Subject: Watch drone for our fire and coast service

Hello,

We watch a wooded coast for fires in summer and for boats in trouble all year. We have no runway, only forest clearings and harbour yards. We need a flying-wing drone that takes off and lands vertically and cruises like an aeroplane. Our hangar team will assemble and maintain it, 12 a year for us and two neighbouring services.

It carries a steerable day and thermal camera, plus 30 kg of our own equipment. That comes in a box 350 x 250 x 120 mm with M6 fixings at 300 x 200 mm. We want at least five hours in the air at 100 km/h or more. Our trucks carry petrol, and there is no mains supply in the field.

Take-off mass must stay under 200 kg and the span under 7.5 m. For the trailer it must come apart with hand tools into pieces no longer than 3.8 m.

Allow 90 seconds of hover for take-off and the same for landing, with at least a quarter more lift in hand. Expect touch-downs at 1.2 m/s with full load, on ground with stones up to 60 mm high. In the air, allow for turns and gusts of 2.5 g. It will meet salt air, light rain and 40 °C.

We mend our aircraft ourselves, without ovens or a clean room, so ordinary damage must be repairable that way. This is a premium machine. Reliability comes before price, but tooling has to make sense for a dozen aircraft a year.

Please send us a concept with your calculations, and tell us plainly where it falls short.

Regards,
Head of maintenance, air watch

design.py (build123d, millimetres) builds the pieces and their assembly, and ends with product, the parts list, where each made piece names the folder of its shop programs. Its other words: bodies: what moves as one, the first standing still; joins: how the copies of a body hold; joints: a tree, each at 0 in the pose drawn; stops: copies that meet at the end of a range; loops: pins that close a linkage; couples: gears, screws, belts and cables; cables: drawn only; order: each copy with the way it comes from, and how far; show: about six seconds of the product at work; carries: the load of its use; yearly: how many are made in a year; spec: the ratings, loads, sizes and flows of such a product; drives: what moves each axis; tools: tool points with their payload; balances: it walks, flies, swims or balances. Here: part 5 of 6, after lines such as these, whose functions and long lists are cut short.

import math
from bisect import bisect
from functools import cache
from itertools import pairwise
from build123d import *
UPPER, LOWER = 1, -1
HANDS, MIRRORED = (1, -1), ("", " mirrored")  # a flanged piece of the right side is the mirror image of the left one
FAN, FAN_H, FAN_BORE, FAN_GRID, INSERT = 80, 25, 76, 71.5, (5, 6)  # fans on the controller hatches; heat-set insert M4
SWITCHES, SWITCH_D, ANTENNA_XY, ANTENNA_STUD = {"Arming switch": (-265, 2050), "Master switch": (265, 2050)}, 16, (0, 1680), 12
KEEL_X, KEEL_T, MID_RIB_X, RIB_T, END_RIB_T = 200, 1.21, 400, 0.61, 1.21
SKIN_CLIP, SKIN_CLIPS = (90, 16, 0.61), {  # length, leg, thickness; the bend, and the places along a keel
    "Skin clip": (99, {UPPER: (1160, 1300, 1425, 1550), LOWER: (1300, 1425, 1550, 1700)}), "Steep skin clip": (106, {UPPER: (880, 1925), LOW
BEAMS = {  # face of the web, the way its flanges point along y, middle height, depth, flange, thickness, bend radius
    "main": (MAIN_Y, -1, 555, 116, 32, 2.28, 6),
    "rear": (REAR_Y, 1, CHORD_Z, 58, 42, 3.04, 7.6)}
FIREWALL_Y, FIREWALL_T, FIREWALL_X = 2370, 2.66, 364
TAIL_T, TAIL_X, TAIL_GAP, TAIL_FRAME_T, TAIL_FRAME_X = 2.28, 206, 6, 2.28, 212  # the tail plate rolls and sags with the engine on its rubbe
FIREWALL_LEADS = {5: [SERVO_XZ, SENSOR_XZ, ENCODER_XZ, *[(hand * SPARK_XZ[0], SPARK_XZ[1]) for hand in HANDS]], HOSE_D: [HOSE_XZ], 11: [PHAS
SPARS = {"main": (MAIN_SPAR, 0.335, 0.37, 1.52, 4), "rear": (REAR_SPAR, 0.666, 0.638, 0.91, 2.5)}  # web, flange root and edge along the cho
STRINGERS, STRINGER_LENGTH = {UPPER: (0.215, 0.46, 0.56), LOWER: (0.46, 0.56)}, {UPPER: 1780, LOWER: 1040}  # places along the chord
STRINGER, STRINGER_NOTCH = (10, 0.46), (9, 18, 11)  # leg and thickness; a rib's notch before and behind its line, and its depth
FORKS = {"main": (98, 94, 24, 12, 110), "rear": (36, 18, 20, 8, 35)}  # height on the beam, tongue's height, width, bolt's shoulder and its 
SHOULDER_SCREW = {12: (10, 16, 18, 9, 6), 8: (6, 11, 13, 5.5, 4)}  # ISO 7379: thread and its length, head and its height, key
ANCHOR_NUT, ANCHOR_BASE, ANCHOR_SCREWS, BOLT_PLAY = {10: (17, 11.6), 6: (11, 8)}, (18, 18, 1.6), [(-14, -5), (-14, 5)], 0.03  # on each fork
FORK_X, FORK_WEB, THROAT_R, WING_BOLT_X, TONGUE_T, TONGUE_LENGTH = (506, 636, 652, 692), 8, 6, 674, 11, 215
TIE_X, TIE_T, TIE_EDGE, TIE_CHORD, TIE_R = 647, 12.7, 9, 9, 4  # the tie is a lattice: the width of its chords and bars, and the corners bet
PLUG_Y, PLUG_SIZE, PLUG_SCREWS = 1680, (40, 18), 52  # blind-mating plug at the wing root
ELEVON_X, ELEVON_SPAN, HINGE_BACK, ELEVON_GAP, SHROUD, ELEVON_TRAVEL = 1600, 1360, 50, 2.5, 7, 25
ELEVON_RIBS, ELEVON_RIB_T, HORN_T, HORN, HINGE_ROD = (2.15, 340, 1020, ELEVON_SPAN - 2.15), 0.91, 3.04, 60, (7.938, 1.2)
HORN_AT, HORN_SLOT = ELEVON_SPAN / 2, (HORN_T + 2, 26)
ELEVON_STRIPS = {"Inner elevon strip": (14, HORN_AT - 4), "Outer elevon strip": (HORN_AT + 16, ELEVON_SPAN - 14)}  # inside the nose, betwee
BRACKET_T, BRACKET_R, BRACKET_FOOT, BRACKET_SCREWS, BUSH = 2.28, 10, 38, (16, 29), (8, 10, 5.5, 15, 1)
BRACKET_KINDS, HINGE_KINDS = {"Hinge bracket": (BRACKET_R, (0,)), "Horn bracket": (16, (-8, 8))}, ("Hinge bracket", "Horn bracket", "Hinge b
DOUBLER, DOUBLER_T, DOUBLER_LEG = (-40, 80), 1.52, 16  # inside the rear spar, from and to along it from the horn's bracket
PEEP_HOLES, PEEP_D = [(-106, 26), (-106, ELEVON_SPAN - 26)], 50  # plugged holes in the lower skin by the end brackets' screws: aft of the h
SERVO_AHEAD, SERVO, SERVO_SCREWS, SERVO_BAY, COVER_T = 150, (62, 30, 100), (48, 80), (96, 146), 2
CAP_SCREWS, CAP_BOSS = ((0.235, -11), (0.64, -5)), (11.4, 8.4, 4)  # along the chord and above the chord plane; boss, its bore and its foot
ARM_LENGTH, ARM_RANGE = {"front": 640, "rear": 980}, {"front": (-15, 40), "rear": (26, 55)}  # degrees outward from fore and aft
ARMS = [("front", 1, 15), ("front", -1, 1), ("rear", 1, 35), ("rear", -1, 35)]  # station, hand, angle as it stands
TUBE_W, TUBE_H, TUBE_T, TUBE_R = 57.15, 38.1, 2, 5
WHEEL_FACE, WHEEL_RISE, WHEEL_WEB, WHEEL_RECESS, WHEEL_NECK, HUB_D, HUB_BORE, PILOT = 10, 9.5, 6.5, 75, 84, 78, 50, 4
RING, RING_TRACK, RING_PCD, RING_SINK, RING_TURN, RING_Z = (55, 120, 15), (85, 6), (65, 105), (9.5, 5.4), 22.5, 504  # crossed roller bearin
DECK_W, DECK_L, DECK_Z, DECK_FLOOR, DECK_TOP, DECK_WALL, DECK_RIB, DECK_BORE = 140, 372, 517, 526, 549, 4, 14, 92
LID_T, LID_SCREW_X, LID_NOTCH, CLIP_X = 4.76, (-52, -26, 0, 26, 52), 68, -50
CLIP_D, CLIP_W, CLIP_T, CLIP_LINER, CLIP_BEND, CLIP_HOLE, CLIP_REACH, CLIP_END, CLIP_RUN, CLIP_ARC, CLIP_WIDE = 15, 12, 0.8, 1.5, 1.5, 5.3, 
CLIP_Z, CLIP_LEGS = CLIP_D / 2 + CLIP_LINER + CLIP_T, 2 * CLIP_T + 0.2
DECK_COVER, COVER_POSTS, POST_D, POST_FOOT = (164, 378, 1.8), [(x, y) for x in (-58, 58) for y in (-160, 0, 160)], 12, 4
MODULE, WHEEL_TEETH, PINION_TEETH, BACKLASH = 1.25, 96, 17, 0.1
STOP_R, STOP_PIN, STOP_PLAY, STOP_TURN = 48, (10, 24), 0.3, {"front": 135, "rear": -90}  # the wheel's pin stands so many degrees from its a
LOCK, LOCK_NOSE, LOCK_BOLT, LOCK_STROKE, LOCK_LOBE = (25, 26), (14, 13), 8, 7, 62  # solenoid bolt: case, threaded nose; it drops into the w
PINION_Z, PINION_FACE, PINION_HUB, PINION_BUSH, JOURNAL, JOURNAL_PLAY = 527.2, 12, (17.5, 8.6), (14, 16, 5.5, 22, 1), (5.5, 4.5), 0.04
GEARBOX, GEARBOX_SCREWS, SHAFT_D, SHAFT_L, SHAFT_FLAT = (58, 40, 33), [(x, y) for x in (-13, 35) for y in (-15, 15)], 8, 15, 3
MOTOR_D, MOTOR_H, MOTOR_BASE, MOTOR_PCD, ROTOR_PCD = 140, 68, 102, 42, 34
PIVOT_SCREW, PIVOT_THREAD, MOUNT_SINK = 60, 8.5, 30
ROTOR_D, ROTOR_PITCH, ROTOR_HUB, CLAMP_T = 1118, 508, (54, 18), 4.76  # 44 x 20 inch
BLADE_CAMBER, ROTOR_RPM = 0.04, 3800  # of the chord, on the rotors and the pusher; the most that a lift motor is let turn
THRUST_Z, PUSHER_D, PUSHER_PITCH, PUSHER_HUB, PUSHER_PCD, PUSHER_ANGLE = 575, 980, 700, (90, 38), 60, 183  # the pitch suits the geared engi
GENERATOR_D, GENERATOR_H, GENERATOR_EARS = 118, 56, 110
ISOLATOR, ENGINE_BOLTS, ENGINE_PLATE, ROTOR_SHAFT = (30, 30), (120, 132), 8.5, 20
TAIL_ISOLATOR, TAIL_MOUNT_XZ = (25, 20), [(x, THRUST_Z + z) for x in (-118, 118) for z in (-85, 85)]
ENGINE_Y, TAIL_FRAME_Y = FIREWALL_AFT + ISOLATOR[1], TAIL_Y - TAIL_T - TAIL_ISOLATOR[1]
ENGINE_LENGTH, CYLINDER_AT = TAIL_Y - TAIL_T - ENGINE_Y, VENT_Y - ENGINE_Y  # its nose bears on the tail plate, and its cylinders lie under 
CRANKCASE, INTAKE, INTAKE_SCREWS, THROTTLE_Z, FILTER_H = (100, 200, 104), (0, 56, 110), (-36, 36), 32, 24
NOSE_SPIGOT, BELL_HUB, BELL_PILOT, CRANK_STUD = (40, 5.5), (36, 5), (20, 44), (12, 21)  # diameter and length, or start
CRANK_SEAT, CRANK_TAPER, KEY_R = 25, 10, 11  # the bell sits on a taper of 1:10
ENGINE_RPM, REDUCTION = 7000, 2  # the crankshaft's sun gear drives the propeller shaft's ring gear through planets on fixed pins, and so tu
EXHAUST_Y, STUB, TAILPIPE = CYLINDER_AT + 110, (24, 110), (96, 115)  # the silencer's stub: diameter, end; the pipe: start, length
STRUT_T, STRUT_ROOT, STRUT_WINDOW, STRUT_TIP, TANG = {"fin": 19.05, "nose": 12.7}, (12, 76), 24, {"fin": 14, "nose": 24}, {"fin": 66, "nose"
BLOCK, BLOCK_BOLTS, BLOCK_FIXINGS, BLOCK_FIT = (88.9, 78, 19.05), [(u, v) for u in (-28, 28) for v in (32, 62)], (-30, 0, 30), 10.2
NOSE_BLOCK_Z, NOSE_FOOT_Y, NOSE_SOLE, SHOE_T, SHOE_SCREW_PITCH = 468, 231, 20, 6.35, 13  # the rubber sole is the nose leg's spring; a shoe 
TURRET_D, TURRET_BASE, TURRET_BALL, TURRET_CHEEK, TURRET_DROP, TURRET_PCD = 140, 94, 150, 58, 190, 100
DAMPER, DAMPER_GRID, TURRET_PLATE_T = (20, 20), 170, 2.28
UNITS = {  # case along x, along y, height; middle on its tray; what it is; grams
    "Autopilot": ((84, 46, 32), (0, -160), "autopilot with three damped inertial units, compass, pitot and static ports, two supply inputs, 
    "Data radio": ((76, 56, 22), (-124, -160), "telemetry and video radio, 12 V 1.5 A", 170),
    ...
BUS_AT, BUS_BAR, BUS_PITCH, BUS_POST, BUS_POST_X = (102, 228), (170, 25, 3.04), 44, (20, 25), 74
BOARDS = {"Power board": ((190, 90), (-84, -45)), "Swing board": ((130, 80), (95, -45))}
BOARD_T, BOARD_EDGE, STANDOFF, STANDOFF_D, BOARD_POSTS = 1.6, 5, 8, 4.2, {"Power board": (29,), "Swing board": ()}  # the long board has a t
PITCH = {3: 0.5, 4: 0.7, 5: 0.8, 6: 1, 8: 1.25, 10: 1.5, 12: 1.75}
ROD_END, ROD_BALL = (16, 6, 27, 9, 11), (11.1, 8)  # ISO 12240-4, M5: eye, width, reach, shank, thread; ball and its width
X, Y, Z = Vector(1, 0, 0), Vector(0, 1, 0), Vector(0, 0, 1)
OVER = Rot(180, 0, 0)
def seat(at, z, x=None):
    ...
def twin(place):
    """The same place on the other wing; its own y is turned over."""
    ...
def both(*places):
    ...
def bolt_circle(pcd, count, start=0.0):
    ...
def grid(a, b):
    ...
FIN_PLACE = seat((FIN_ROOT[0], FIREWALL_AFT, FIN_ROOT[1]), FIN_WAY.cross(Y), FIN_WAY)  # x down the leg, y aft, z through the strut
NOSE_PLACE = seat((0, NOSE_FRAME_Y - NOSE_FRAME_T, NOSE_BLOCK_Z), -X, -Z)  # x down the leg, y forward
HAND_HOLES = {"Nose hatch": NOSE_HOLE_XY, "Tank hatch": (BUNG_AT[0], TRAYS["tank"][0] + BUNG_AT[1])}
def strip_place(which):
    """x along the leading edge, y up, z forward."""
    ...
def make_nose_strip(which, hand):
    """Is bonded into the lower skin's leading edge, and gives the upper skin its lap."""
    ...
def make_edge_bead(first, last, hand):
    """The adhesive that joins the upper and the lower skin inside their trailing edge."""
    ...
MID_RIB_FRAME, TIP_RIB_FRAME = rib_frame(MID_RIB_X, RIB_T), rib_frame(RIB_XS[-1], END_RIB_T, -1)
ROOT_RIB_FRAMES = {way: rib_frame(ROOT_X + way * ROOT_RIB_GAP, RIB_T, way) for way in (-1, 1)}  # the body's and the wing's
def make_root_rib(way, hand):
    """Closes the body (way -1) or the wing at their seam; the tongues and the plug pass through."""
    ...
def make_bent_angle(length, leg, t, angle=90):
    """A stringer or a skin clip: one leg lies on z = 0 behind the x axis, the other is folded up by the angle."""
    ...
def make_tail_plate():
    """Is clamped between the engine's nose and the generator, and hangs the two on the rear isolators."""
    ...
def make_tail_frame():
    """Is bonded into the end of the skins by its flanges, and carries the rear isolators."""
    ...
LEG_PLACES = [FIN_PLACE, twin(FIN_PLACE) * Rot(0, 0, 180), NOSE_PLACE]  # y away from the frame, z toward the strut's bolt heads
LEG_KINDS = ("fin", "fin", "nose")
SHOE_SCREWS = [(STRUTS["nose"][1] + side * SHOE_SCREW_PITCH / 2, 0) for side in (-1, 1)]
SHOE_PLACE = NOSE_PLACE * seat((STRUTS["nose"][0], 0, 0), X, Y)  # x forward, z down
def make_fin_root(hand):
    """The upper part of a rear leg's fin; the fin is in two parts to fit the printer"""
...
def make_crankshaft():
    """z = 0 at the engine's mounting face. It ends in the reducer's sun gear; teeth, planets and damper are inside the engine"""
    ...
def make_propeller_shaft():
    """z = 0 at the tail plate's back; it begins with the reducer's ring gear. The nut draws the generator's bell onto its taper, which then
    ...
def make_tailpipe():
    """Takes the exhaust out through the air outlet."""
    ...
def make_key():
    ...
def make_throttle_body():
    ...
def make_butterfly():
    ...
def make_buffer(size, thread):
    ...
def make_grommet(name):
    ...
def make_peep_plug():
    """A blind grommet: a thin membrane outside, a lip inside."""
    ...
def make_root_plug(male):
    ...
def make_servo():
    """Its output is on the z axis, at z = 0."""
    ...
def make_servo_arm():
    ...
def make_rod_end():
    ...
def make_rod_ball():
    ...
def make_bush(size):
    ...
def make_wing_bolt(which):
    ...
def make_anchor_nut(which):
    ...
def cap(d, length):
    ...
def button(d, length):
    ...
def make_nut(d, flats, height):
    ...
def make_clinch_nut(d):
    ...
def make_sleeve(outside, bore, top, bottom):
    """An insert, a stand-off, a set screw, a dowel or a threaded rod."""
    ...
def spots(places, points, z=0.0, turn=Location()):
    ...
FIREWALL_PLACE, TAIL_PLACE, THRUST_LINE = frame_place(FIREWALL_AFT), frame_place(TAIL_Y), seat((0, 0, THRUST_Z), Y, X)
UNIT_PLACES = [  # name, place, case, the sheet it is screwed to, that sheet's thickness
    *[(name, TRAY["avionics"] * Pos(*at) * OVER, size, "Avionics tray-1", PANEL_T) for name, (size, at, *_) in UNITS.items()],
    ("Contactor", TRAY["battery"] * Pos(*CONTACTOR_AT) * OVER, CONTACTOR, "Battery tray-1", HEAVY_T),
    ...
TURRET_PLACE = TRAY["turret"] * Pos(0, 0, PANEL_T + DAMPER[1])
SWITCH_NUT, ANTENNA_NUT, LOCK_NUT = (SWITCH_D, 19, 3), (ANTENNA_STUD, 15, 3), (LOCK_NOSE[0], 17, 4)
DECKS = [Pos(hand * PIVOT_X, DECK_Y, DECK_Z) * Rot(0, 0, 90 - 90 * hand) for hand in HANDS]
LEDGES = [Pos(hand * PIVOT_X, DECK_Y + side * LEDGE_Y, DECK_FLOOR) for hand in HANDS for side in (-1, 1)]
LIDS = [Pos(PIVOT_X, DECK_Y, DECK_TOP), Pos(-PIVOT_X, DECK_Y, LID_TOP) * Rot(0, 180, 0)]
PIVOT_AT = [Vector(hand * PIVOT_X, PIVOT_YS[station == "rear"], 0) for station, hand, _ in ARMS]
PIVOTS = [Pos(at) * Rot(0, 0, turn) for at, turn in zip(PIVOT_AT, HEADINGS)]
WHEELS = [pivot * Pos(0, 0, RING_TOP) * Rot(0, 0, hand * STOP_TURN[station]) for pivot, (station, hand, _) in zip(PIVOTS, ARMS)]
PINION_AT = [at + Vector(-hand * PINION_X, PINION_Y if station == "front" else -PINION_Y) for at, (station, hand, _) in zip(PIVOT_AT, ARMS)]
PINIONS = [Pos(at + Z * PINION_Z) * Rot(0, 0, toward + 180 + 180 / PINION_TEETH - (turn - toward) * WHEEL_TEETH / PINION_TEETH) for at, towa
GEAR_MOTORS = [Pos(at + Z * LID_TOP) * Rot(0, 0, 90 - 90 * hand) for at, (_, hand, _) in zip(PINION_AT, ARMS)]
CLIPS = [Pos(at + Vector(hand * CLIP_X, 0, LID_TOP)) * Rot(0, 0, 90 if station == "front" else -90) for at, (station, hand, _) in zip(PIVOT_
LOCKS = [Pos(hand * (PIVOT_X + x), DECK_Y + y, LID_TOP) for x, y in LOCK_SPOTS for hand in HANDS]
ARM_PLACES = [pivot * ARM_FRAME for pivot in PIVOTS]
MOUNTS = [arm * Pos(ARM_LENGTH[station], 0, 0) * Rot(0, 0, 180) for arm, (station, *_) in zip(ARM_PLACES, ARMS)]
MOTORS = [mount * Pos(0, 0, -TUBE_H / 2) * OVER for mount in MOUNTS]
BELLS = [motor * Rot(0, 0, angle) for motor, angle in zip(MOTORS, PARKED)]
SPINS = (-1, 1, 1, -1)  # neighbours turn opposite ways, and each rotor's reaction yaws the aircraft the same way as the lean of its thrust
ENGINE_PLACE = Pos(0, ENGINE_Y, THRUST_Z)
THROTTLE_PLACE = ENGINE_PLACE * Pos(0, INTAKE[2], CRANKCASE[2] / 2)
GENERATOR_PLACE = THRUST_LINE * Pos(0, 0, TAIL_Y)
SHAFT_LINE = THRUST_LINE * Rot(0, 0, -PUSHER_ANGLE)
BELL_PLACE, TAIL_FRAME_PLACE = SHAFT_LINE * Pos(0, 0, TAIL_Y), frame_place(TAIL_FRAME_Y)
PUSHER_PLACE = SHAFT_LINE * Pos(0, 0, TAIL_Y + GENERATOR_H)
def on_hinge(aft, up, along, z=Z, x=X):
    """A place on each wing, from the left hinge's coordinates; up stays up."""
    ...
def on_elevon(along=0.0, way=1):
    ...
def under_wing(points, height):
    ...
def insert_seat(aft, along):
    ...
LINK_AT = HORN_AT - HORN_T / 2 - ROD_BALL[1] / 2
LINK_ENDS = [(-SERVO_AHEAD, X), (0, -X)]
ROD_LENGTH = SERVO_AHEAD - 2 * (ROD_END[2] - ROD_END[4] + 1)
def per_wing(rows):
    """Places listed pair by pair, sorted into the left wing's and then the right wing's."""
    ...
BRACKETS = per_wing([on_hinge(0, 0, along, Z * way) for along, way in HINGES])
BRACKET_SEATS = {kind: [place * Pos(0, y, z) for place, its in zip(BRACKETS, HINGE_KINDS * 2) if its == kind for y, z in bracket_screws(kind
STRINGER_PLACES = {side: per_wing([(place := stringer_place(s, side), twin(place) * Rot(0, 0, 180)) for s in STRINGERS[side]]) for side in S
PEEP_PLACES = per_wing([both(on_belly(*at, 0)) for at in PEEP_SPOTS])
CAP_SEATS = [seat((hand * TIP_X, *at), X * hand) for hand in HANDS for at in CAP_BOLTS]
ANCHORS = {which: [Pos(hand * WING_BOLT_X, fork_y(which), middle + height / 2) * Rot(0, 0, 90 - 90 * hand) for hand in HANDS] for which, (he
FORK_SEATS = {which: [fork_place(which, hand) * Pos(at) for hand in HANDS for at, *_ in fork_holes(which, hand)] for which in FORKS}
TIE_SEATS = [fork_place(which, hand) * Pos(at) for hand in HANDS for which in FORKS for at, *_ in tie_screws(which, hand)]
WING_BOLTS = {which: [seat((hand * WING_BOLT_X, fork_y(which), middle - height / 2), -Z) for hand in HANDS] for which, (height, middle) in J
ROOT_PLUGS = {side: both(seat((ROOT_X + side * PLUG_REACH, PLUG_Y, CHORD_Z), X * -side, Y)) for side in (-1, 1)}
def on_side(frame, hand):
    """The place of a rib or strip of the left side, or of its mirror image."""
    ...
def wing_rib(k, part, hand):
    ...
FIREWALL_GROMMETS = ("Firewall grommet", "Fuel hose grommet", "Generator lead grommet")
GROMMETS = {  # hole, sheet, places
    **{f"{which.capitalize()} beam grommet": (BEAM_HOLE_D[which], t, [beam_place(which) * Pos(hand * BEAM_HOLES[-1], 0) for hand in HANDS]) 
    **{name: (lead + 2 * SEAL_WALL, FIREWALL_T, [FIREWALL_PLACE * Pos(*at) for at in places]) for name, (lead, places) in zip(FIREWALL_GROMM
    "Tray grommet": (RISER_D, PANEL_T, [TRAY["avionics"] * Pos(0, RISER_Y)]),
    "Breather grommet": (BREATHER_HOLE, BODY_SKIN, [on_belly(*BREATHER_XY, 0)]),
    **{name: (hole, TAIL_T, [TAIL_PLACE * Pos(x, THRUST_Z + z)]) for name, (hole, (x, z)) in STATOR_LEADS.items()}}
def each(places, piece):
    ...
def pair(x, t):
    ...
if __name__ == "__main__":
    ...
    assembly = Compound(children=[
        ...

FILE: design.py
        *each([p for place, which in zip(LEG_PLACES, LEG_KINDS) for p in spots([place], BLOCK_BOLTS, STRUT_T[which] / 2)], cap(8, 30)),  # Strut screw
        LEG_PLACES[0] * make_fin_root(1),  # Left fin root-1
        LEG_PLACES[1] * make_fin_root(-1),  # Right fin root-1
        *each([FIN_PLACE, twin(FIN_PLACE) * OVER], make_fin_tip()),  # Fin tip
        *each(SKID_PLACES, make_skid()),  # Skid
        *each([place * end * Pos(0, 0, SKID_END) for place in SKID_PLACES for end in (Location(), OVER)], make_skid_cap()),  # Skid cap
        *each(SKID_SCREWS, button(5, 30)),  # Skid screw
        NOSE_PLACE * make_nose_fairing(),  # Nose fairing-1
        SHOE_PLACE * make_nose_shoe(),  # Nose shoe-1
        *each(spots([SHOE_PLACE], SHOE_SCREWS, SHOE_T), button(5, 16)),  # Shoe screw
        SHOE_PLACE * Pos(0, 0, SHOE_T) * make_nose_foot(),  # Nose foot-1
        *each(spots([FIREWALL_PLACE * Pos(0, THRUST_Z)], grid(*ENGINE_BOLTS), 0, OVER), make_buffer(ISOLATOR, 8)),  # Engine isolator
        *each(spots([FIREWALL_PLACE * Pos(0, THRUST_Z)], grid(*ENGINE_BOLTS), FIREWALL_T), cap(8, 10)),  # Isolator screw
        ENGINE_PLACE * make_engine(),  # Engine-1
        SHAFT_LINE * Pos(0, 0, ENGINE_Y) * make_crankshaft(),  # Crankshaft-1
        BELL_PLACE * make_propeller_shaft(),  # Propeller shaft-1
        ENGINE_PLACE * Pos(0, EXHAUST_Y, -TAILPIPE[0]) * make_tailpipe(),  # Tailpipe-1
        *each(spots([THRUST_LINE], grid(*ENGINE_BOLTS), ENGINE_Y + ENGINE_PLATE), cap(8, 16)),  # Engine screw
        THROTTLE_PLACE * make_throttle_body(),  # Throttle body-1
        THROTTLE_PLACE * Pos(0, 0, THROTTLE_Z) * make_butterfly(),  # Throttle butterfly-1
        *each(spots([THROTTLE_PLACE], [(0, y) for y in INTAKE_SCREWS], 6), cap(6, 16)),  # Throttle screw
        BELL_PLACE * Pos(KEY_R, 0, KEY_Z) * make_key(),  # Shaft key-1
        TAIL_FRAME_PLACE * make_tail_frame(),  # Tail frame-1
        *each(spots([TAIL_FRAME_PLACE], TAIL_MOUNT_XZ, 0, OVER), make_buffer(TAIL_ISOLATOR, 6)),  # Tail isolator
        *each(spots([TAIL_FRAME_PLACE], TAIL_MOUNT_XZ, TAIL_FRAME_T) + spots([TAIL_PLACE], TAIL_MOUNT_XZ, 0, OVER), button(6, 8)),  # Tail isolator screw
        TAIL_PLACE * make_tail_plate(),  # Tail plate-1
        *each(GROMMETS["Main beam grommet"][2], make_grommet("Main beam grommet")),  # Main beam grommet
        *each(GROMMETS["Rear beam grommet"][2], make_grommet("Rear beam grommet")),  # Rear beam grommet
        *each(GROMMETS["Firewall grommet"][2], make_grommet("Firewall grommet")),  # Firewall grommet
        *each(GROMMETS["Fuel hose grommet"][2], make_grommet("Fuel hose grommet")),  # Fuel hose grommet
        *each(GROMMETS["Generator lead grommet"][2], make_grommet("Generator lead grommet")),  # Generator lead grommet
        *each(GROMMETS["Tray grommet"][2], make_grommet("Tray grommet")),  # Tray grommet
        *each(GROMMETS["Breather grommet"][2], make_grommet("Breather grommet")),  # Breather grommet
        *each(GROMMETS["Tail grommet"][2], make_grommet("Tail grommet")),  # Tail grommet
        *each(GROMMETS["Encoder grommet"][2], make_grommet("Encoder grommet")),  # Encoder grommet
        *each(spots([GENERATOR_PLACE], grid(GENERATOR_EARS, GENERATOR_EARS), 5), cap(6, 20)),  # Generator screw
        GENERATOR_PLACE * make_stator(GENERATOR_D, GENERATOR_H, GENERATOR_EARS),  # Generator stator-1
        BELL_PLACE * make_bell(GENERATOR_D, GENERATOR_H, *CLAMPS["pusher"][1:], keyed=True),  # Generator bell-1
        PUSHER_PLACE * make_pusher(),  # Pusher-1
        PUSHER_PLACE * Pos(0, 0, PUSHER_HUB[1]) * make_clamp_plate("pusher"),  # Pusher plate-1
        *each(spots([PUSHER_PLACE], bolt_circle(PUSHER_PCD, 6), PUSHER_HUB[1] + CLAMP_T), cap(6, 50)),  # Pusher screw
        PUSHER_PLACE * Pos(0, 0, BELL_PILOT[1]) * make_sleeve(24, 13, 2.5, 0),  # Crankshaft washer-1
        PUSHER_PLACE * Pos(0, 0, BELL_PILOT[1] + 2.5) * make_nut(CRANK_STUD[0], 18, 14.4),  # Crankshaft nut-1
        *each(LEDGES, make_deck_ledge()),  # Deck ledge
        *each(DECKS, make_swing_deck()),  # Swing deck
        *each(spots(DECKS, DECK_SCREWS, 0, OVER), button(6, 20)),  # Deck screw
        *each(LIDS, make_deck_lid()),  # Deck lid
        *each(spots(DECKS, [(x, 0) for x in LID_SCREW_X], DECK_H + LID_T), cap(5, 14)),  # Lid screw
        *each(CLIPS, make_clip_band()),  # Lead clip
        *each(CLIPS, make_clip_liner()),  # Clip liner

        *each(spots(CLIPS, [(CLIP_REACH, 0)], CLIP_LEGS), button(5, 10)),  # Clip screw
        *each(spots(CLIPS, [(CLIP_REACH, 0)], -LID_T, OVER), make_clinch_nut(5)),  # Clip nut
        *each(LOCKS, make_lock()),  # Arm lock
        *each(LOCKS, make_lock_bolt()),  # Arm lock bolt
        *each(spots(LOCKS, [(0, 0)], -LID_T, OVER), make_nut(*LOCK_NUT)),  # Arm lock nut
        make_deck_cover(1),  # Left deck cover-1
        make_deck_cover(-1),  # Right deck cover-1
        *each(spots(DECKS, COVER_POSTS, -POST_FOOT, OVER), button(4, 12)),  # Deck cover screw
        *each([Pos(at + Z * RING_TOP) * Rot(0, 0, RING_TURN) * OVER for at in PIVOT_AT], make_outer_ring()),  # Swing bearing outer ring
        *each([pivot * Pos(0, 0, RING_Z) * Rot(0, 0, RING_TURN) for pivot in PIVOTS], make_inner_ring()),  # Swing bearing inner ring
        *each(spots([Pos(at) for at in PIVOT_AT], RING_BOLTS, RING_Z + RING_SINK[1], OVER), cap(5, 16)),  # Ring screw
        *each(WHEELS, make_swing_wheel()),  # Swing wheel
        *each(spots(WHEELS, PIVOT_BOLTS, WHEEL_WEB), cap(5, 12)),  # Wheel screw
        *each(spots(WHEELS, [(STOP_R, 0)], WHEEL_RISE), make_sleeve(STOP_PIN[0], 0, STOP_PIN[1], 0)),  # Stop pin
        *each(spots(PIVOTS, PIVOT_BOLTS, PIVOT_SEAT, OVER), cap(5, PIVOT_SCREW)),  # Pivot screw
        *each(GEAR_MOTORS, make_gear_motor()),  # Swing motor
        *each([pinion * Pos(0, 0, LID_TOP - PINION_Z) for pinion in PINIONS], make_gear_motor_shaft()),  # Swing motor shaft
        *each(spots(GEAR_MOTORS, GEARBOX_SCREWS, -LID_T, OVER), button(4, 10)),  # Swing motor screw
        *each(PINIONS, make_swing_pinion()),  # Swing pinion
        *each([pinion * seat((SHAFT_FLAT + 5, 0, PINION_SCREW_Z), X) for pinion in PINIONS], make_sleeve(4, 0, 0, -5)),  # Pinion set screw
        *each([Pos(at + Z * DECK_FLOOR) * OVER for at in PINION_AT], make_bush(BUSH)),  # Lower pinion bush
        *each([Pos(at + Z * DECK_TOP) for at in PINION_AT], make_bush(PINION_BUSH)),  # Upper pinion bush
        *each([pivot * Pos(0, 0, RING_Z) for pivot in PIVOTS], make_arm_hub()),  # Arm hub
        *each(ARM_PLACES, make_arm_end("root")),  # Arm root
        *each(ARM_PLACES[:2], make_arm_tube("front")),  # Front arm tube
        *each(ARM_PLACES[2:], make_arm_tube("rear")),  # Rear arm tube
        *each(MOUNTS, make_arm_end("mount")),  # Motor mount
        *each(spots(ARM_PLACES, prong_screws("root"), -TUBE_H / 2, OVER), button(5, 12)),  # Root screw
        *each(spots(MOUNTS, prong_screws("mount"), -TUBE_H / 2, OVER), button(5, 12)),  # Mount screw
        *each(MOTORS, make_stator(MOTOR_D, MOTOR_H)),  # Lift motor stator
        *each(BELLS, make_bell(MOTOR_D, MOTOR_H, *CLAMPS["rotor"][1:])),  # Lift motor bell
        *each(spots(MOUNTS, bolt_circle(MOTOR_PCD, 4, 45), TUBE_H / 2 - MOUNT_SINK), cap(6, 20)),  # Lift motor screw
        *each([bell * Pos(0, 0, MOTOR_H) for bell, spin in zip(BELLS, SPINS) if spin > 0], make_lift_rotor(1)),  # Clockwise rotor
        *each([bell * Pos(0, 0, MOTOR_H) for bell, spin in zip(BELLS, SPINS) if spin < 0], make_lift_rotor(-1)),  # Anticlockwise rotor
        *each([bell * Pos(0, 0, MOTOR_H + ROTOR_HUB[1]) for bell in BELLS], make_clamp_plate("rotor")),  # Rotor plate
        *each(spots(BELLS, bolt_circle(ROTOR_PCD, 4), MOTOR_H + ROTOR_HUB[1] + CLAMP_T), button(5, 30)),  # Rotor screw
        fork_place("main", 1) * make_wing_fork("main", 1),  # Left main fork-1
        fork_place("main", -1) * make_wing_fork("main", -1),  # Right main fork-1
        fork_place("rear", 1) * make_wing_fork("rear", 1),  # Left rear fork-1
        fork_place("rear", -1) * make_wing_fork("rear", -1),  # Right rear fork-1
        *each(FORK_SEATS["main"] + FORK_SEATS["rear"], cap(6, 20)),  # Fork screw
        *each([p * Pos(0, 0, -FORK_WEB - BEAMS["main"][5]) * OVER for p in FORK_SEATS["main"] if p.position.Z > DECK_TOP], make_nut(6, 10, 7)),  # Fork nut
        *each(pair(TIE_X, TIE_T), make_fork_tie()),  # Fork tie
        *each(TIE_SEATS, cap(6, 40)),  # Tie screw
        *each(WING_BOLTS["main"], make_wing_bolt("main")),  # Main wing bolt
        *each(WING_BOLTS["rear"], make_wing_bolt("rear")),  # Rear wing bolt
        *each(ANCHORS["main"], make_anchor_nut("main")),  # Main anchor nut
        *each(ANCHORS["rear"], make_anchor_nut("rear")),  # Rear anchor nut
        *each(spots(ANCHORS["main"] + ANCHORS["rear"], ANCHOR_SCREWS, ANCHOR_BASE[2]), button(3, 6)),  # Anchor screw
        *each(ROOT_PLUGS[-1], make_root_plug(False)),  # Root socket
        *each(ROOT_PLUGS[1], make_root_plug(True)),  # Root plug
        *each(spots(ROOT_PLUGS[-1] + ROOT_PLUGS[1], [(side * PLUG_SCREWS / 2, 0) for side in (-1, 1)], RIB_T), button(3, 6)),  # Plug screw
        make_wing_skin(UPPER, 1),  # Left upper wing skin-1
        make_wing_skin(UPPER, -1),  # Right upper wing skin-1
        make_wing_skin(LOWER, 1),  # Left lower wing skin-1
        make_wing_skin(LOWER, -1),  # Right lower wing skin-1
        on_side(strip_place("wing"), 1) * make_nose_strip("wing", 1),  # Wing nose strip-1
        on_side(strip_place("wing"), -1) * make_nose_strip("wing", -1),  # Wing nose strip mirrored-1
        make_edge_bead(*EDGE_BEADS["Wing edge bead"], 1),  # Wing edge bead-1
        make_edge_bead(*EDGE_BEADS["Wing edge bead"], -1),  # Wing edge bead mirrored-1
        make_edge_bead(*EDGE_BEADS["Tip edge bead"], 1),  # Tip edge bead-1
        make_edge_bead(*EDGE_BEADS["Tip edge bead"], -1),  # Tip edge bead mirrored-1
        *each(PEEP_PLACES, make_peep_plug()),  # Access plug
        spar_place("main") * make_spar("main", 1),  # Left main spar-1
        twin(spar_place("main")) * make_spar("main", -1),  # Right main spar-1
        spar_place("rear") * make_spar("rear", 1),  # Left rear spar-1
        twin(spar_place("rear")) * make_spar("rear", -1),  # Right rear spar-1
        *each(both(spar_cap_place()), make_spar_cap()),  # Spar cap
        on_side(spar_place("rear") * Pos(0, 0, DOUBLER_INSET), 1) * make_hinge_doubler(1),  # Hinge doubler-1
        on_side(spar_place("rear") * Pos(0, 0, DOUBLER_INSET), -1) * make_hinge_doubler(-1),  # Hinge doubler mirrored-1
        *each(STRINGER_PLACES[UPPER], make_bent_angle(STRINGER_LENGTH[UPPER], *STRINGER)),  # Stringer
        *each(STRINGER_PLACES[LOWER], make_bent_angle(STRINGER_LENGTH[LOWER], *STRINGER)),  # Lower stringer
        *each([tongue_place("main"), twin(tongue_place("main")) * OVER], make_main_tongue()),  # Main tongue
        *each([tongue_place("rear"), twin(tongue_place("rear")) * OVER], make_rear_tongue()),  # Rear tongue
        *each(both(*spots([spar_place("main")], tongue_screws("main"), SPARS["main"][3])) + spots(both(spar_place("rear")), tongue_screws("rear"), SPARS["rear"][3]), cap(6, 12)),  # Tongue screw
        on_side(ROOT_RIB_FRAMES[1], 1) * make_root_rib(1, 1),  # Wing root rib-1
        on_side(ROOT_RIB_FRAMES[1], -1) * make_root_rib(1, -1),  # Wing root rib mirrored-1
        on_side(TIP_RIB_FRAME, 1) * make_tip_rib(1),  # Tip rib-1
        on_side(TIP_RIB_FRAME, -1) * make_tip_rib(-1),  # Tip rib mirrored-1
        wing_rib(1, "nose", 1),  # Nose rib A-1
        wing_rib(1, "nose", -1),  # Nose rib A mirrored-1
        wing_rib(2, "nose", 1),  # Nose rib B-1
        wing_rib(2, "nose", -1),  # Nose rib B mirrored-1
        wing_rib(3, "nose", 1),  # Nose rib C-1
        wing_rib(3, "nose", -1),  # Nose rib C mirrored-1
        wing_rib(4, "nose", 1),  # Nose rib D-1
        wing_rib(4, "nose", -1),  # Nose rib D mirrored-1
        wing_rib(5, "nose", 1),  # Nose rib E-1
        wing_rib(5, "nose", -1),  # Nose rib E mirrored-1
        wing_rib(6, "nose", 1),  # Nose rib F-1
        wing_rib(6, "nose", -1),  # Nose rib F mirrored-1
        wing_rib(7, "nose", 1),  # Nose rib G-1
        wing_rib(7, "nose", -1),  # Nose rib G mirrored-1
        wing_rib(1, "box", 1),  # Box rib A-1
        wing_rib(1, "box", -1),  # Box rib A mirrored-1
        wing_rib(2, "box", 1),  # Box rib B-1
        wing_rib(2, "box", -1),  # Box rib B mirrored-1
        wing_rib(3, "box", 1),  # Box rib C-1
        wing_rib(3, "box", -1),  # Box rib C mirrored-1
        wing_rib(4, "box", 1),  # Box rib D-1
        wing_rib(4, "box", -1),  # Box rib D mirrored-1
        wing_rib(5, "box", 1),  # Box rib E-1
        wing_rib(5, "box", -1),  # Box rib E mirrored-1
        wing_rib(6, "box", 1),  # Box rib F-1
        wing_rib(6, "box", -1),  # Box rib F mirrored-1
        wing_rib(7, "box", 1),  # Box rib G-1
        wing_rib(7, "box", -1),  # Box rib G mirrored-1
        wing_rib(1, "tail", 1),  # Tail rib A-1
        wing_rib(1, "tail", -1),  # Tail rib A mirrored-1
        wing_rib(2, "tail", 1),  # Tail rib B-1
        wing_rib(2, "tail", -1),  # Tail rib B mirrored-1
        on_side(CLOSING_FRAMES[0], 1) * make_closing_rib(0, 1),  # Inner closing rib-1
        on_side(CLOSING_FRAMES[0], -1) * make_closing_rib(0, -1),  # Inner closing rib mirrored-1
        on_side(CLOSING_FRAMES[1], 1) * make_closing_rib(1, 1),  # Outer closing rib-1
        on_side(CLOSING_FRAMES[1], -1) * make_closing_rib(1, -1),  # Outer closing rib mirrored-1
        make_tip_cap("nose", 1),  # Left tip nose-1
        make_tip_cap("nose", -1),  # Right tip nose-1
        make_tip_cap("tail", 1),  # Left tip tail-1
        make_tip_cap("tail", -1),  # Right tip tail-1
        make_tip_cap("lens", 1),  # Red lens-1
        make_tip_cap("lens", -1),  # Green lens-1
        *each(spots(CAP_SEATS, [(0, 0)], CAP_BOSS[2]), cap(4, 8)),  # Tip screw
        *each(spots(CAP_SEATS, [(0, 0)], -END_RIB_T, OVER), make_clinch_nut(4)),  # Tip nut
        ELEVON_PLACE * make_elevon_skin(UPPER, 1),  # Left upper elevon skin-1
        twin(ELEVON_PLACE) * make_elevon_skin(UPPER, -1),  # Right upper elevon skin-1
        ELEVON_PLACE * make_elevon_skin(LOWER, 1),  # Left lower elevon skin-1
        twin(ELEVON_PLACE) * make_elevon_skin(LOWER, -1),  # Right lower elevon skin-1
        *each(on_elevon(ELEVON_RIBS[0] - ELEVON_RIB_T / 2), make_elevon_rib(ELEVON_RIBS[0])),  # Elevon rib A
        *each(on_elevon(ELEVON_RIBS[1] - ELEVON_RIB_T / 2), make_elevon_rib(ELEVON_RIBS[1])),  # Elevon rib B
        *each(on_elevon(ELEVON_RIBS[2] - ELEVON_RIB_T / 2), make_elevon_rib(ELEVON_RIBS[2])),  # Elevon rib C
        *each(on_elevon(ELEVON_RIBS[3] + ELEVON_RIB_T / 2, -1), make_elevon_rib(ELEVON_RIBS[3], -1)),  # Elevon rib D
        *each([on_elevon(HORN_AT - HORN_T / 2)[0], on_elevon(HORN_AT + HORN_T / 2, -1)[1]], make_elevon_horn()),  # Elevon horn
        *each(on_elevon(), make_elevon_strip(*ELEVON_STRIPS["Inner elevon strip"])),  # Inner elevon strip
        *each(on_elevon(), make_elevon_strip(*ELEVON_STRIPS["Outer elevon strip"])),  # Outer elevon strip
        *each(on_elevon(), make_elevon_bead()),  # Elevon edge bead
        *each(on_hinge(0, 0, 0), make_hinge_rod()),  # Hinge rod
        *each([place for place, kind in zip(BRACKETS, HINGE_KINDS * 2) if kind == "Hinge bracket"], make_hinge_bracket("Hinge bracket")),  # Hinge bracket
        *each([place for place, kind in zip(BRACKETS, HINGE_KINDS * 2) if kind == "Horn bracket"], make_hinge_bracket("Horn bracket")),  # Horn bracket
        *each(BRACKETS, make_bush(BUSH)),  # Hinge bush
        *each([p * seat((BRACKET_T - HINGE_BACK, 0, 0), X) for seats in BRACKET_SEATS.values() for p in seats], make_clinch_nut(4)),  # Bracket nut
        *each([p * seat((-HINGE_BACK - SPARS["rear"][3], 0, 0), -X) for p in BRACKET_SEATS["Hinge bracket"]], cap(4, 6)),  # Bracket screw
        *each([p * seat((-HINGE_BACK - DOUBLER_INSET - DOUBLER_T, 0, 0), -X) for p in BRACKET_SEATS["Horn bracket"]], cap(4, 8)),  # Horn bracket screw
        make_servo_frame(1),  # Left servo frame-1
        make_servo_frame(-1),  # Right servo frame-1
        make_servo_cover(1),  # Left servo cover-1
        make_servo_cover(-1),  # Right servo cover-1
        *each(under_wing(COVER_BOLTS, insert_seat), make_sleeve(4, 3, 0, -4)),  # Cover insert
        *each(under_wing(COVER_BOLTS, cover_seat), button(3, 6)),  # Cover screw
        *each(on_hinge(-SERVO_AHEAD, 0, SERVO_FACE), make_servo()),  # Elevon servo
        *each(on_hinge(-SERVO_AHEAD, 0, SERVO_FACE, Z, -Y), make_servo_arm()),  # Servo arm
        *each(under_wing(SERVO_BOLTS, lambda *_: SERVO_SEAT - 6), cap(4, 16)),  # Servo screw
        *each(per_wing([on_hinge(aft, -HORN, LINK_AT, Z, way) for aft, way in LINK_ENDS]), make_rod_end()),  # Rod end
        *each(per_wing([on_hinge(aft, -HORN, LINK_AT, Z, way) for aft, way in LINK_ENDS]), make_rod_ball()),  # Rod end ball
        *each(on_hinge((ROD_LENGTH - SERVO_AHEAD) / 2, -HORN, LINK_AT, X, Y), make_sleeve(5, 0, 0, -ROD_LENGTH)),  # Pushrod
        *each(per_wing([on_hinge(aft + way.X * ROD_END[2], -HORN, LINK_AT, way, Y) for aft, way in LINK_ENDS]), make_nut(5, 8, 2.5)),  # Jam nut
        *each(per_wing([on_hinge(aft, -HORN, LINK_AT - ROD_BALL[1] / 2, -Z) for aft, _ in LINK_ENDS]), cap(5, 20)),  # Link screw
        *each(per_wing([on_hinge(aft, -HORN, HORN_AT + HORN_T / 2) for aft, _ in LINK_ENDS]), make_nut(5, 8, 6.2)),  # Link nut
    ])


# ================================================================ The product
def n(name, *numbers):
    """Copies by their numbers."""
    return [f"{name}-{k}" for k in numbers or (1,)]


def lot(name, size, k=0):
    """The k-th run of `size` copies."""
    return n(name, *range(k * size + 1, (k + 1) * size + 1))


def made(names, material, finish):
    return {name: {"folder": name.lower().replace(" ", "_"), "material": material, "finish": finish} for name in names}


def bought(what, material, finish, grams, threads=()):
    return {"bought": what, "material": material, "finish": finish, "grams": grams, "threads": list(threads)}


def thread(d, at, way, length, male=False, pitch=None):
    return {"male": male, "d": d, "pitch": pitch or PITCH[d], "from": list(Vector(at)), "to": list(Vector(at) + way * length)}


def sided(*names):
    return [f"{side} {name}" for name in names for side in SIDES]


def mirrored(*names):
    return [name + suffix for name in names for suffix in MIRRORED]


def own(k, *names):
    """The left (0) or the right wing's copies of mirrored pieces."""
    return [f"{name}{MIRRORED[k]}-1" for name in names]


def buffer_threads(size, d):
    return [thread(d, (0, 0, 0), Z, d), thread(d, (0, 0, size[1]), -Z, d)]


SIDES, PAINT, BLACK, PRIMER, BARE = ("Left", "Right"), "#35596f paint", "black paint", "#a9ab90 paint", "aluminium"  # all aluminium is conversion-coated first; the bare pieces have that coat alone
SHEET, PLATE, STRONG = "aluminium 5052-H32", "aluminium 6061-T6", "aluminium 7075-T6"
WING_RIBS = {part: [f"{part.capitalize()} rib {letter}" for letter in letters] for part, letters in (("nose", "ABCDEFG"), ("box", "ABCDEFG"), ("tail", "AB"))}
ELEVON_RIB_NAMES = [f"Elevon rib {letter}" for letter in "ABCD"]
LIFT_MOTOR = f"brushless outrunner motor {MOTOR_D} x {MOTOR_H}, 55 KV, 100 V, 28 N m for two minutes, 41 N m peak, two sealed bearings, absolute shaft encoder"
LIFT_ROTOR = "two-blade carbon propeller 44 x 20 inch, rated 4000 rpm"
GENERATOR = "brushless starter-generator 110 V, 3 kW from 2700 rpm, 20 N m for cranking, absolute shaft encoder, its bell on the propeller shaft's taper, with propeller flange"
ENGINE = (f"two-stroke petrol motor, air-cooled flat twin 210 cc, 15 kW at {ENGINE_RPM} rpm, injected, long nose with planetary reducer {REDUCTION}:1, torsional damper and thrust bearing, "
          "with decompressors, baffles, crank sensor and silencer")
GEAR_MOTOR = "worm gear motor 24 V 10 rpm, 3.5 N m, 58 x 40, shaft 8 mm, with encoder"
SWING_BEARING = "bolted crossed roller bearing 55 x 120 x 15, static 29.5 kN"
TURRET = "two-axis camera turret 150 mm, day and thermal, direct-drive servo motors, absolute encoders, slip ring, 28 V 60 W"
THROTTLE = "servo throttle body 34 mm with air filter, 12 V, 1 N m"
ELEVON_SERVO = "sealed servo actuator 28 V, 16 N m, metal gears 300:1, absolute position sensor, with arm"
ARM_LOCK = "solenoid locking bolt actuator 28 V 0.5 A, pin 8, stroke 7, 10 N, M14 x 1, sprung out, with a switch that closes when it is home"
P_CLIP = "P-clip 15 mm, band 12 wide, rubber-lined steel, M5"
ROD_END_NAME = "rod end ISO 12240-4 M5 female, PTFE lined"

STANDARD = {
    "ISO4762 M3x6": ["Board screw"], "ISO4762 M4x6": ["Bracket screw"], "ISO4762 M4x8": ["Unit screw", "Bus cover screw", "Horn bracket screw", "Tip screw"], "ISO4762 M4x16": ["Servo screw"],
    "ISO4762 M4x30": ["Bay fan screw"],
    "ISO4762 M5x14": ["Lid screw", "Web screw"], "ISO4762 M5x16": ["Ring screw"], f"ISO4762 M5x{PIVOT_SCREW}": ["Pivot screw"], "ISO4762 M5x8": ["Strap screw"],
    "ISO4762 M5x12": ["Turret screw", "Wheel screw"], "ISO4762 M5x20": ["Link screw"], "ISO4762 M6x10": ["Payload screw"], "ISO4762 M6x12": ["Tongue screw"],
    "ISO4762 M6x16": ["Throttle screw"], "ISO4762 M6x20": ["Fork screw", "Generator screw", "Lift motor screw"], "ISO4762 M6x40": ["Tie screw"], "ISO4762 M6x50": ["Pusher screw"],
    "ISO4762 M8x10": ["Isolator screw"], "ISO4762 M8x16": ["Engine screw", "Feed bolt"], "ISO4762 M8x30": ["Strut screw"],
    "ISO4762 M10x20": ["Post screw", "Supply bolt"], "ISO4762 M10x25": ["Block screw"],
    "ISO7380 M3x6": ["Plug screw", "Cover screw", "Anchor screw"], "ISO7380 M4x6": ["Hatch screw"], "ISO7380 M4x8": ["Controller hatch screw", "Hand hole screw"], "ISO7380 M4x10": ["Swing motor screw"],
    "ISO7380 M5x12": ["Root screw", "Mount screw"], "ISO7380 M5x16": ["Shoe screw"], "ISO7380 M5x30": ["Rotor screw", "Skid screw"], "ISO7380 M6x6": ["Lower damper screw", "Insulator screw"],
    "ISO7380 M6x8": ["Upper damper screw", "Tail isolator screw", "Bus screw"],
    "ISO7380 M4x12": ["Deck cover screw"], "ISO7380 M5x10": ["Clip screw"], "ISO7380 M6x20": ["Deck screw"], "ISO2338 {}x{}".format(*STOP_PIN): ["Stop pin"],
    "ISO4026 M4x5": ["Pinion set screw"], "ISO7040 M6": ["Fork nut"], "ISO4035 M5": ["Jam nut"], "ISO7040 M5": ["Link nut", "Web nut"],
    "ISO4032 M8": ["Feed nut"], "ISO4032 M10": ["Supply nut"], "ISO7040 M12": ["Crankshaft nut"], "ISO7089 M12": ["Crankshaft washer"],
    "CLINCH M4": ["Hatch nut", "Controller hatch nut", "Hand hole nut", "Tip nut", "Unit nut", "Bus cover nut", "Bracket nut"], "CLINCH M5": ["Strap nut", "Clip nut"], "CLINCH M6": ["Rail nut"],
    f"STANDOFF M3x{STANDOFF}": ["Stand-off"], "INSERT M3x4": ["Cover insert"], f"INSERT M4x{INSERT[1]}": ["Fan insert"], f"ROD M5x{ROD_LENGTH}": ["Pushrod"]}
PIECES = {
    **made(["Upper body skin", "Lower body skin", "Payload hatch", "Avionics hatch", "Engine hatch",
            *sided(*(f"{level} {part} skin" for part in ("body", "wing", "elevon") for level in ("upper", "lower")))], SHEET, PAINT),
    **made(["Payload hatch land", "Avionics hatch land", "Engine hatch land", *sided("controller land"), "Nose bulkhead", "Bay bulkhead", "Turret shelf", "Battery tray", "Tank floor", "Avionics tray", "Payload rail",
            "Battery strap", "Tank strap", *BRACKET_KINDS, *SKIN_CLIPS, "Stringer", "Lower stringer", "Nose hatch land", "Tank hatch land", "Nose web", "Upper firewall flange", "Lower firewall flange", "Tail frame",
            *mirrored("Mid rib", "Body root rib", "Wing root rib", "Tip rib", *sum(WING_RIBS.values(), []), "Inner closing rib", "Outer closing rib", "Hinge doubler", "Body nose strip", "Wing nose strip"),
            *ELEVON_RIB_NAMES, *ELEVON_STRIPS], SHEET, PRIMER),
    **made(["Main beam", "Rear beam", "Keel", "Firewall", "Keel angle", "Payload plate", "Turret plate", "Leg block", "Deck lid",
            "Leg angle", "Nose post", "Deck ledge", "Main beam cleat", "Rear beam cleat", "Spar cap", *sided("main spar", "rear spar"), "Elevon horn"], PLATE, PRIMER),
    **made(["Rear strut", "Nose strut", *sided("main fork", "rear fork"), "Fork tie", "Main tongue", "Rear tongue", "Swing deck"], STRONG, PRIMER),
    **made(["Swing wheel", "Hinge rod"], STRONG, BARE),
    **made(["Arm hub", "Arm root", "Motor mount", "Front arm tube", "Rear arm tube", "Nose shoe"], PLATE, PAINT),
    **made(["Tail plate"], PLATE, "#2a4252 paint"),
    **made(["Rotor plate", "Pusher plate"], PLATE, BLACK),
    **made([*sided("fin root", "tip nose", "tip tail", "servo cover", "deck cover", "controller hatch"), "Fin tip", "Nose fairing", *HAND_HOLES, "Scoop"], "PA12", PAINT),
    **made(["Nose foot"], "rubber NR", "#35596f rubber"),
    **made(["Skid"], PLATE, "#1d2f3c paint"),
    **made(["Skid cap"], "PA12", "#1d2f3c paint"),
    **made([*sided("vent duct", "servo frame"), "Bus cover"], "PA12", "black plastic"),
    **made(["Red lens"], "resin", "#e0281e plastic"),
    **made(["Green lens"], "resin", "#3fa535 plastic"),
    **made(["Swing pinion"], "steel C45", "blackened steel"),
    **made(["Bus bar"], "copper", "copper"),
    **made(["Fuel tank"], "HDPE", "white plastic"),
    **made(BOARDS, "FR4", "green plastic"),
    **{name: {"bought": size} for size, names in STANDARD.items() for name in names},
    **{name: bought(what, "aluminium", "dark grey paint", grams) for name, (_, _, what, grams) in UNITS.items()},
    "Contactor": bought("sealed contactor 120 V 500 A, coil 28 V 0.3 A, with precharge", "PBT-GF30", "black plastic", 400),
    "Main fuse": bought("fuse 125 V 600 A in its holder, with Hall current sensor", "PBT-GF30", "white plastic", 130),
    "Feed fuse block": bought("two fuses 125 V 250 A in one holder", "PBT-GF30", "white plastic", 180),
    "Charger fuse": bought("fuse 125 V 15 A in its holder", "PBT-GF30", "white plastic", 35),
    "Starter fuse": bought("fuse 125 V 40 A in its holder", "PBT-GF30", "white plastic", 35),
    "Charging relay": bought("sealed DC relay 150 V 20 A, normally open, coil 12 V 0.1 A", "PBT-GF30", "black plastic", 45),
    "Bus insulator": bought("stand-off insulator 20 x 25, M6 at both ends", "PBT-GF30", "red plastic", 18, buffer_threads(BUS_POST, 6)),
    "Supply lug": bought("tubular cable lug 50 mm2, M10, bent 90 degrees", "copper", "nickel", 24),
    "Feed lug": bought("tubular cable lug 25 mm2, M8, bent 90 degrees", "copper", "nickel", 11),
    "Supply washer": bought("conical spring washer DIN 6796 10, drawn as it is pressed flat", "spring steel", "zinc steel", 6),
    "Feed washer": bought("conical spring washer DIN 6796 8, drawn as it is pressed flat", "spring steel", "zinc steel", 3),
    "Bay fan": bought("axial fan 80 x 25, 28 V 0.3 A, 110 m3/h", "PBT-GF30", "black plastic", 90),
    "Altimeter": bought("laser landing altimeter, 5 V 0.2 A", "ABS", "black plastic", 40),
    "Mission computer": bought("payload computer with video encoder, 28 V 1.5 A", "aluminium", "black paint", 900),
    "Speed controller": bought("brushless speed controller 110 V 300 A, CAN, with heat sink, fans and blade parking on the motor's encoder", "aluminium", "black paint", 520),
    "Navigation lamp": bought("LED navigation lamp module, 12 V 3 W", "PC", "white plastic", 15),
    "Satellite receiver": bought("satellite receiver with helix antenna and compass, CAN, 5 V 0.2 A", "ABS", "black plastic", 40),
    "Lift battery": bought("lithium battery pack 12S 44.4 V 30 Ah, 25 C, 50 C for 10 s, with protection, cell balancing, thermistor and isolated CAN", "ABS", "#23448c plastic", 8000),
    "Battery pad": bought("self-adhesive foam strip 250 x 25 x 6", "foam", "black rubber", 6),
    "Tank pad": bought("self-adhesive foam strip 730 x 25 x 8", "foam", "black rubber", 20),
    "Beam pad": bought("self-adhesive foam strip 240 x 30 x 10", "foam", "black rubber", 7),
    "Duct seal": bought("self-adhesive silicone sponge strip 4 x 12, 370 long", "silicone", "orange rubber", 8),
    "Access plug": bought(f"blind rubber grommet for a hole of {PEEP_D}", "rubber EPDM", "#35596f rubber", 6),
    **{name: bought("bead of light epoxy paste adhesive, 0.7 g/cm3", "resin", "grey plastic", grams)
       for bead, grams in (("Body edge bead", 9), ("Wing edge bead", 11), ("Tip edge bead", 4)) for name in mirrored(bead)},
    "Elevon edge bead": bought("bead of light epoxy paste adhesive, 0.7 g/cm3", "resin", "grey plastic", 18),
    **{name: bought("key switch 16 mm, two poles, 28 V 3 A", "stainless steel 304", colour, 30, [thread(SWITCH_D, (0, 0, 0), -Z, 14, True, 1)]) for name, colour in zip(SWITCHES, ("red paint", BLACK))},
    "Charging socket": bought("sealed panel socket 16 mm, two touch-proof poles of 125 V 20 A and four pins for pilot and CAN, with cap", "brass", "nickel", 30, [thread(SWITCH_D, (0, 0, 0), -Z, 14, True, 1)]),
    "Fuel coupling": bought("dry-break fuel coupling for a panel, 16 mm, with cap", "aluminium", "aluminium", 25, [thread(SWITCH_D, (0, 0, 0), -Z, 14, True, 1)]),
    "Pitot probe": bought("pitot-static probe on a mast, stud M12 x 1", "aluminium", "aluminium", 25, [thread(ANTENNA_STUD, (0, 0, 0), -Z, 14, True, 1)]),
    "Switch nut": bought("panel nut M16 x 1", "brass", "nickel", 3, [thread(SWITCH_D, (0, 0, 0), Z, SWITCH_NUT[2], pitch=1)]),
    "Antenna": bought("stub antenna 2.3 GHz, stud M12 x 1", "ABS", "black plastic", 35, [thread(ANTENNA_STUD, (0, 0, 0), -Z, 14, True, 1)]),
    "Antenna nut": bought("panel nut M12 x 1", "brass", "nickel", 2, [thread(ANTENNA_STUD, (0, 0, 0), Z, ANTENNA_NUT[2], pitch=1)]),
    **{name: bought(f"open rubber grommet for a hole of {hole} in a sheet of {t:.1f}", "rubber NBR", "black rubber", round(hole / 6)) for name, (hole, t, _) in GROMMETS.items()},
    **{name: bought(f"fireproof silicone grommet that seals on a lead of {lead}", "silicone", "orange rubber", 2) for name, lead in zip(FIREWALL_GROMMETS, FIREWALL_LEADS)},
    "Tank bung": bought("expanding fuel tank bung 50 mm with screened outlet, breather standpipe with float valve, and level probe", "rubber NBR", "black rubber", 140),
    "Turret damper": bought("rubber buffer mount 20 x 20 M6, two tapped holes", "rubber NR", "black rubber", 17, buffer_threads(DAMPER, 6)),
    "Engine isolator": bought("rubber buffer mount 30 x 30 M8, two tapped holes, chloroprene, 55 Shore A", "rubber CR", "black rubber", 48, buffer_threads(ISOLATOR, 8)),
    "Tail isolator": bought("rubber buffer mount 25 x 20 M6, two tapped holes, chloroprene, 55 Shore A", "rubber CR", "black rubber", 25, buffer_threads(TAIL_ISOLATOR, 6)),
    "Turret base": bought(TURRET, "aluminium", "grey paint", 1100, [thread(5, (x, y, 0), -Z, 12) for x, y in bolt_circle(TURRET_PCD, 4, 45)]),
    "Turret yoke": bought(TURRET, "aluminium", "grey paint", 700),
    "Turret ball": bought(TURRET, "aluminium", "dark grey paint", 1400),
    "Engine": bought(ENGINE, "aluminium", "dark grey paint", 6700, [thread(6, (0, INTAKE[2] + y, CRANKCASE[2] / 2), -Z, 14) for y in INTAKE_SCREWS]
                     + [thread(6, (x, ENGINE_LENGTH, z), -Y, 14) for x, z in grid(GENERATOR_EARS, GENERATOR_EARS)]),
    "Crankshaft": bought(ENGINE, "steel", "steel", 800),
    "Propeller shaft": bought(ENGINE, "steel", "steel", 800, [thread(CRANK_STUD[0], (0, 0, GENERATOR_H + BELL_PILOT[1]), Z, CRANK_STUD[1], True)]),
    "Tailpipe": bought("stainless exhaust extension 24 x 115 with band clamp", "stainless steel 304", "steel", 70),
    "Throttle body": bought(THROTTLE, "aluminium", "black paint", 300),
    "Throttle butterfly": bought(THROTTLE, "brass", "brass", 20),
    "Shaft key": bought("parallel key DIN 6885 B 6 x 6 x 22", "steel", "steel", 6),
    "Generator stator": bought(GENERATOR, "aluminium", "black paint", 1000),
    "Generator bell": bought(GENERATOR, "steel", "black paint", 600, [thread(6, (x, y, GENERATOR_H), -Z, 8) for x, y in bolt_circle(PUSHER_PCD, 6)]),
    "Pusher": bought(f"three-blade wooden pusher propeller {PUSHER_D} x {PUSHER_PITCH}, rated 3700 rpm", "beech", "#d98a45 paint", 1000),
    "Lift motor stator": bought(LIFT_MOTOR, "aluminium", "black paint", 1780, [thread(6, (x, y, 0), Z, 13) for x, y in bolt_circle(MOTOR_PCD, 4, 45)]),
    "Lift motor bell": bought(LIFT_MOTOR, "steel", "black paint", 920, [thread(5, (x, y, MOTOR_H), -Z, 8) for x, y in bolt_circle(ROTOR_PCD, 4)]),
    "Clockwise rotor": bought(f"{LIFT_ROTOR}, clockwise", "carbon fibre", "black plastic", 340),
    "Anticlockwise rotor": bought(f"{LIFT_ROTOR}, anticlockwise", "carbon fibre", "black plastic", 340),
    "Swing bearing outer ring": bought(SWING_BEARING, "bearing steel", "steel", 631),
    "Swing bearing inner ring": bought(SWING_BEARING, "bearing steel", "steel", 369, [thread(5, (x, y, RING[2]), -Z, RING[2]) for x, y in bolt_circle(RING_PCD[0], 8)]),
    "Swing motor": bought(GEAR_MOTOR, "zinc", "zinc steel", 400, [thread(4, (x, y, 0), Z, 6) for x, y in GEARBOX_SCREWS]),
    "Swing motor shaft": bought(GEAR_MOTOR, "steel", "steel", 19),
    "Arm lock": bought(ARM_LOCK, "steel", "zinc steel", 70, [thread(LOCK_NOSE[0], (0, 0, 0), -Z, LOCK_NOSE[1], True, 1)]),
    "Arm lock bolt": bought(ARM_LOCK, "steel", "steel", 14),
    "Arm lock nut": bought("panel nut M14 x 1", "steel", "zinc steel", 3, [thread(LOCK_NOSE[0], (0, 0, 0), Z, LOCK_NUT[2], pitch=1)]),
    **{f"{which.capitalize()} wing bolt": bought(f"shoulder screw ISO 7379 {d} x {length}, M{SHOULDER_SCREW[d][0]}, grade 12.9", "steel", "blackened steel", round(d * d * (length + 3 * d) / 162),
                                                [thread(SHOULDER_SCREW[d][0], (0, 0, -length), -Z, SHOULDER_SCREW[d][1], True)]) for which, (*_, d, length) in FORKS.items()},
    **{f"{which.capitalize()} anchor nut": bought(f"floating all-metal self-locking anchor nut M{(d := SHOULDER_SCREW[fork[3]][0])}, one lug", "steel", "zinc steel", round(1.6 * d),
                                                  [thread(d, (0, 0, ANCHOR_BASE[2]), Z, ANCHOR_NUT[d][1] - ANCHOR_BASE[2])]) for which, fork in FORKS.items()},
    "Elevon servo": bought(ELEVON_SERVO, "aluminium", "black paint", 560, [thread(4, (a, -SERVO[1] / 2, SERVO[2] / 2 + b), Y, SERVO[1]) for a, b in grid(*SERVO_SCREWS)]),
    "Servo arm": bought(ELEVON_SERVO, "steel", "steel", 50),
    "Rod end": bought(ROD_END_NAME, "zinc steel", "zinc steel", 12, [thread(5, (ROD_END[2], 0, 0), -X, ROD_END[4])]),
    "Rod end ball": bought(ROD_END_NAME, "bearing steel", "chrome", 4),
    **{name: bought("polymer flange bush {} x {} x {}".format(*size), "acetal (POM)", "grey plastic", size[0] / 20)
       for name, size in (("Hinge bush", BUSH), ("Lower pinion bush", BUSH), ("Upper pinion bush", PINION_BUSH))},
    "Lead clip": bought(P_CLIP, "zinc steel", "zinc steel", 6.6),
    "Clip liner": {**bought(P_CLIP, "rubber", "black rubber", 1.6), "flexible": True},
    **{name: bought(f"blind-mating panel {name[5:]}, 15 ways, 7 A, floating", "PBT-GF30", "black plastic", 25, [thread(3, (side * PLUG_SCREWS / 2, 0, 0), -Z, 6) for side in (-1, 1)]) for name in ("Root socket", "Root plug")}}
PIECES["Rotor screw"]["finish"] = "blackened steel"

BODIES, JOINTS, JOINS, DRIVES, COUPLES, LOOPS, STOPS, ORDER = {"airframe": n("Main beam")}, [], [], [], [], [], [], []


def hinge(name, on, copies, at, axis, span=None):
    BODIES[name] = copies
    JOINTS.append({"name": name, "type": "hinge", "on": on, "moves": name, "at": list(at), "axis": list(axis), **({"range": list(span)} if span else {})})


def drive(joint, by, rated, peak, speed, brake=False):
    DRIVES.append({"joint": joint, "by": by, "rated": rated, "peak": peak, "speed": speed, "brake": brake})


def join(how, ones, others):
    JOINS.extend([a, b, how] for a in ones for b in others)


def put(copies, way=None, travel=60):
    return {"put": list(copies), **({"from": list(Vector(way)), "travel": travel} if way is not None else {})}


def led(copies, *moves):
    """Copies that come in round corners; the moves run from their place outward."""
    return {"put": list(copies), "path": [list(move) for move in moves]}


def built(name, steps, way, travel):
    """A sub-assembly that is built aside and then put in."""
    return [{"group": name, "steps": steps}, put(["@" + name], way, travel)]


def up(place):
    return Plane(place).z_dir


def one_by_one(copies, places, travel=30):
    return [put([copy], up(place), travel) for copy, place in zip(copies, places)]


def units_on(sheet):
    """Steps that press the nuts into a sheet and screw its units to it."""
    steps, seen = [], []
    for k, (name, place, _, host, _) in enumerate(UNIT_PLACES):
        seen.append(name)
        if host == sheet:
            join("press", lot("Unit nut", 2, k), [sheet])
            steps += [put(lot("Unit nut", 2, k), -up(place), 10), put(n(name, seen.count(name)), up(place), 80), put(lot("Unit screw", 2, k), up(place), 70)]
    return steps


# ---- Axes
ARM_NAMES = [f"{station} {SIDES[hand < 0].lower()}" for station, hand, _ in ARMS]
TUBES = n("Front arm tube", 1, 2) + n("Rear arm tube", 1, 2)
ROTORS = [f"{'Clockwise' if spin > 0 else 'Anticlockwise'} rotor-{SPINS[:k + 1].count(spin)}" for k, spin in enumerate(SPINS)]
GEAR_RATIO = WHEEL_TEETH / PINION_TEETH
for k, (arm, (station, hand, angle)) in enumerate(zip(ARM_NAMES, ARMS)):
    outward = Z * (hand if station == "front" else -hand)
    hinge(f"{arm} arm", "airframe", [f"{name}-{k + 1}" for name in ("Swing bearing inner ring", "Swing wheel", "Stop pin", "Arm hub", "Arm root", "Motor mount", "Lift motor stator")]
          + [TUBES[k]] + lot("Wheel screw", 8, k) + lot("Pivot screw", 8, k) + lot("Root screw", 4, k) + lot("Mount screw", 4, k) + lot("Lift motor screw", 4, k),
          PIVOT_AT[k] + Z * RING_Z, outward, [end - angle for end in ARM_RANGE[station]])
    hinge(f"{arm} pinion", "airframe", [f"{name}-{k + 1}" for name in ("Swing motor shaft", "Swing pinion", "Pinion set screw")], PINION_AT[k] + Z * DECK_TOP, outward)
    hinge(f"{arm} rotor", f"{arm} arm", n("Lift motor bell", k + 1) + [ROTORS[k]] + n("Rotor plate", k + 1) + lot("Rotor screw", 4, k), MOTORS[k].position, up(MOTORS[k]) * SPINS[k])
    COUPLES.append({"follows": f"{arm} pinion", "drive": f"{arm} arm", "ratio": -GEAR_RATIO, "between": n("Swing pinion", k + 1) + n("Swing wheel", k + 1)})
    drive(f"{arm} arm", n("Swing motor", k + 1) + n("Swing motor shaft", k + 1), 17, 30, 10)  # its worm holds the stowed arm; the lock holds it under thrust
    BODIES[f"{arm} lock"] = n("Arm lock bolt", k + 1)
    JOINTS.append({"name": f"{arm} lock", "type": "slide", "on": "airframe", "moves": f"{arm} lock", "at": list(LOCKS[k].position), "axis": list(-Z), "range": [0, LOCK_STROKE],
                   "after": {f"{arm} arm": ARM_RANGE[station][1] - angle}})
    drive(f"{arm} lock", n("Arm lock", k + 1) + n("Arm lock bolt", k + 1), 10, 20, 100)
    STOPS += [{"joint": f"{arm} lock", "at": end, "between": n("Arm lock bolt", k + 1) + n("Arm lock", k + 1)} for end in (0, LOCK_STROKE)]
    STOPS += [{"joint": f"{arm} arm", "at": end - angle, "between": n("Stop pin", k + 1) + n("Deck lid", 1 + (hand < 0))} for end in ARM_RANGE[station]]
    drive(f"{arm} rotor", n("Lift motor stator", k + 1) + n("Lift motor bell", k + 1), 28, 41, ROTOR_RPM * 6)
hinge("pusher", "airframe", [f"{name}-1" for name in ("Propeller shaft", "Shaft key", "Generator bell", "Pusher", "Pusher plate", "Crankshaft washer", "Crankshaft nut")]
      + lot("Pusher screw", 6), GENERATOR_PLACE.position, Y)
hinge("crankshaft", "airframe", n("Crankshaft"), ENGINE_PLACE.position, Y)
COUPLES.append({"follows": "crankshaft", "drive": "pusher", "ratio": -REDUCTION, "between": n("Crankshaft") + n("Propeller shaft"), "unit": True})
drive("pusher", n("Engine") + n("Crankshaft"), 40, 43, ENGINE_RPM / REDUCTION * 6)
hinge("throttle", "airframe", n("Throttle butterfly"), THROTTLE_PLACE.position + Z * THROTTLE_Z, X, (0, 80))
drive("throttle", n("Throttle body") + n("Throttle butterfly"), 1, 1.5, 160)
hinge("camera pan", "airframe", n("Turret yoke"), TURRET_PLACE.position - Z * TURRET_BASE, Z)
hinge("camera tilt", "camera pan", n("Turret ball"), TURRET_PLACE.position - Z * TURRET_DROP, -X, (-90, 10))
drive("camera pan", n("Turret base") + n("Turret yoke"), 1, 2, 60)
drive("camera tilt", n("Turret yoke") + n("Turret ball"), 1, 2, 60)
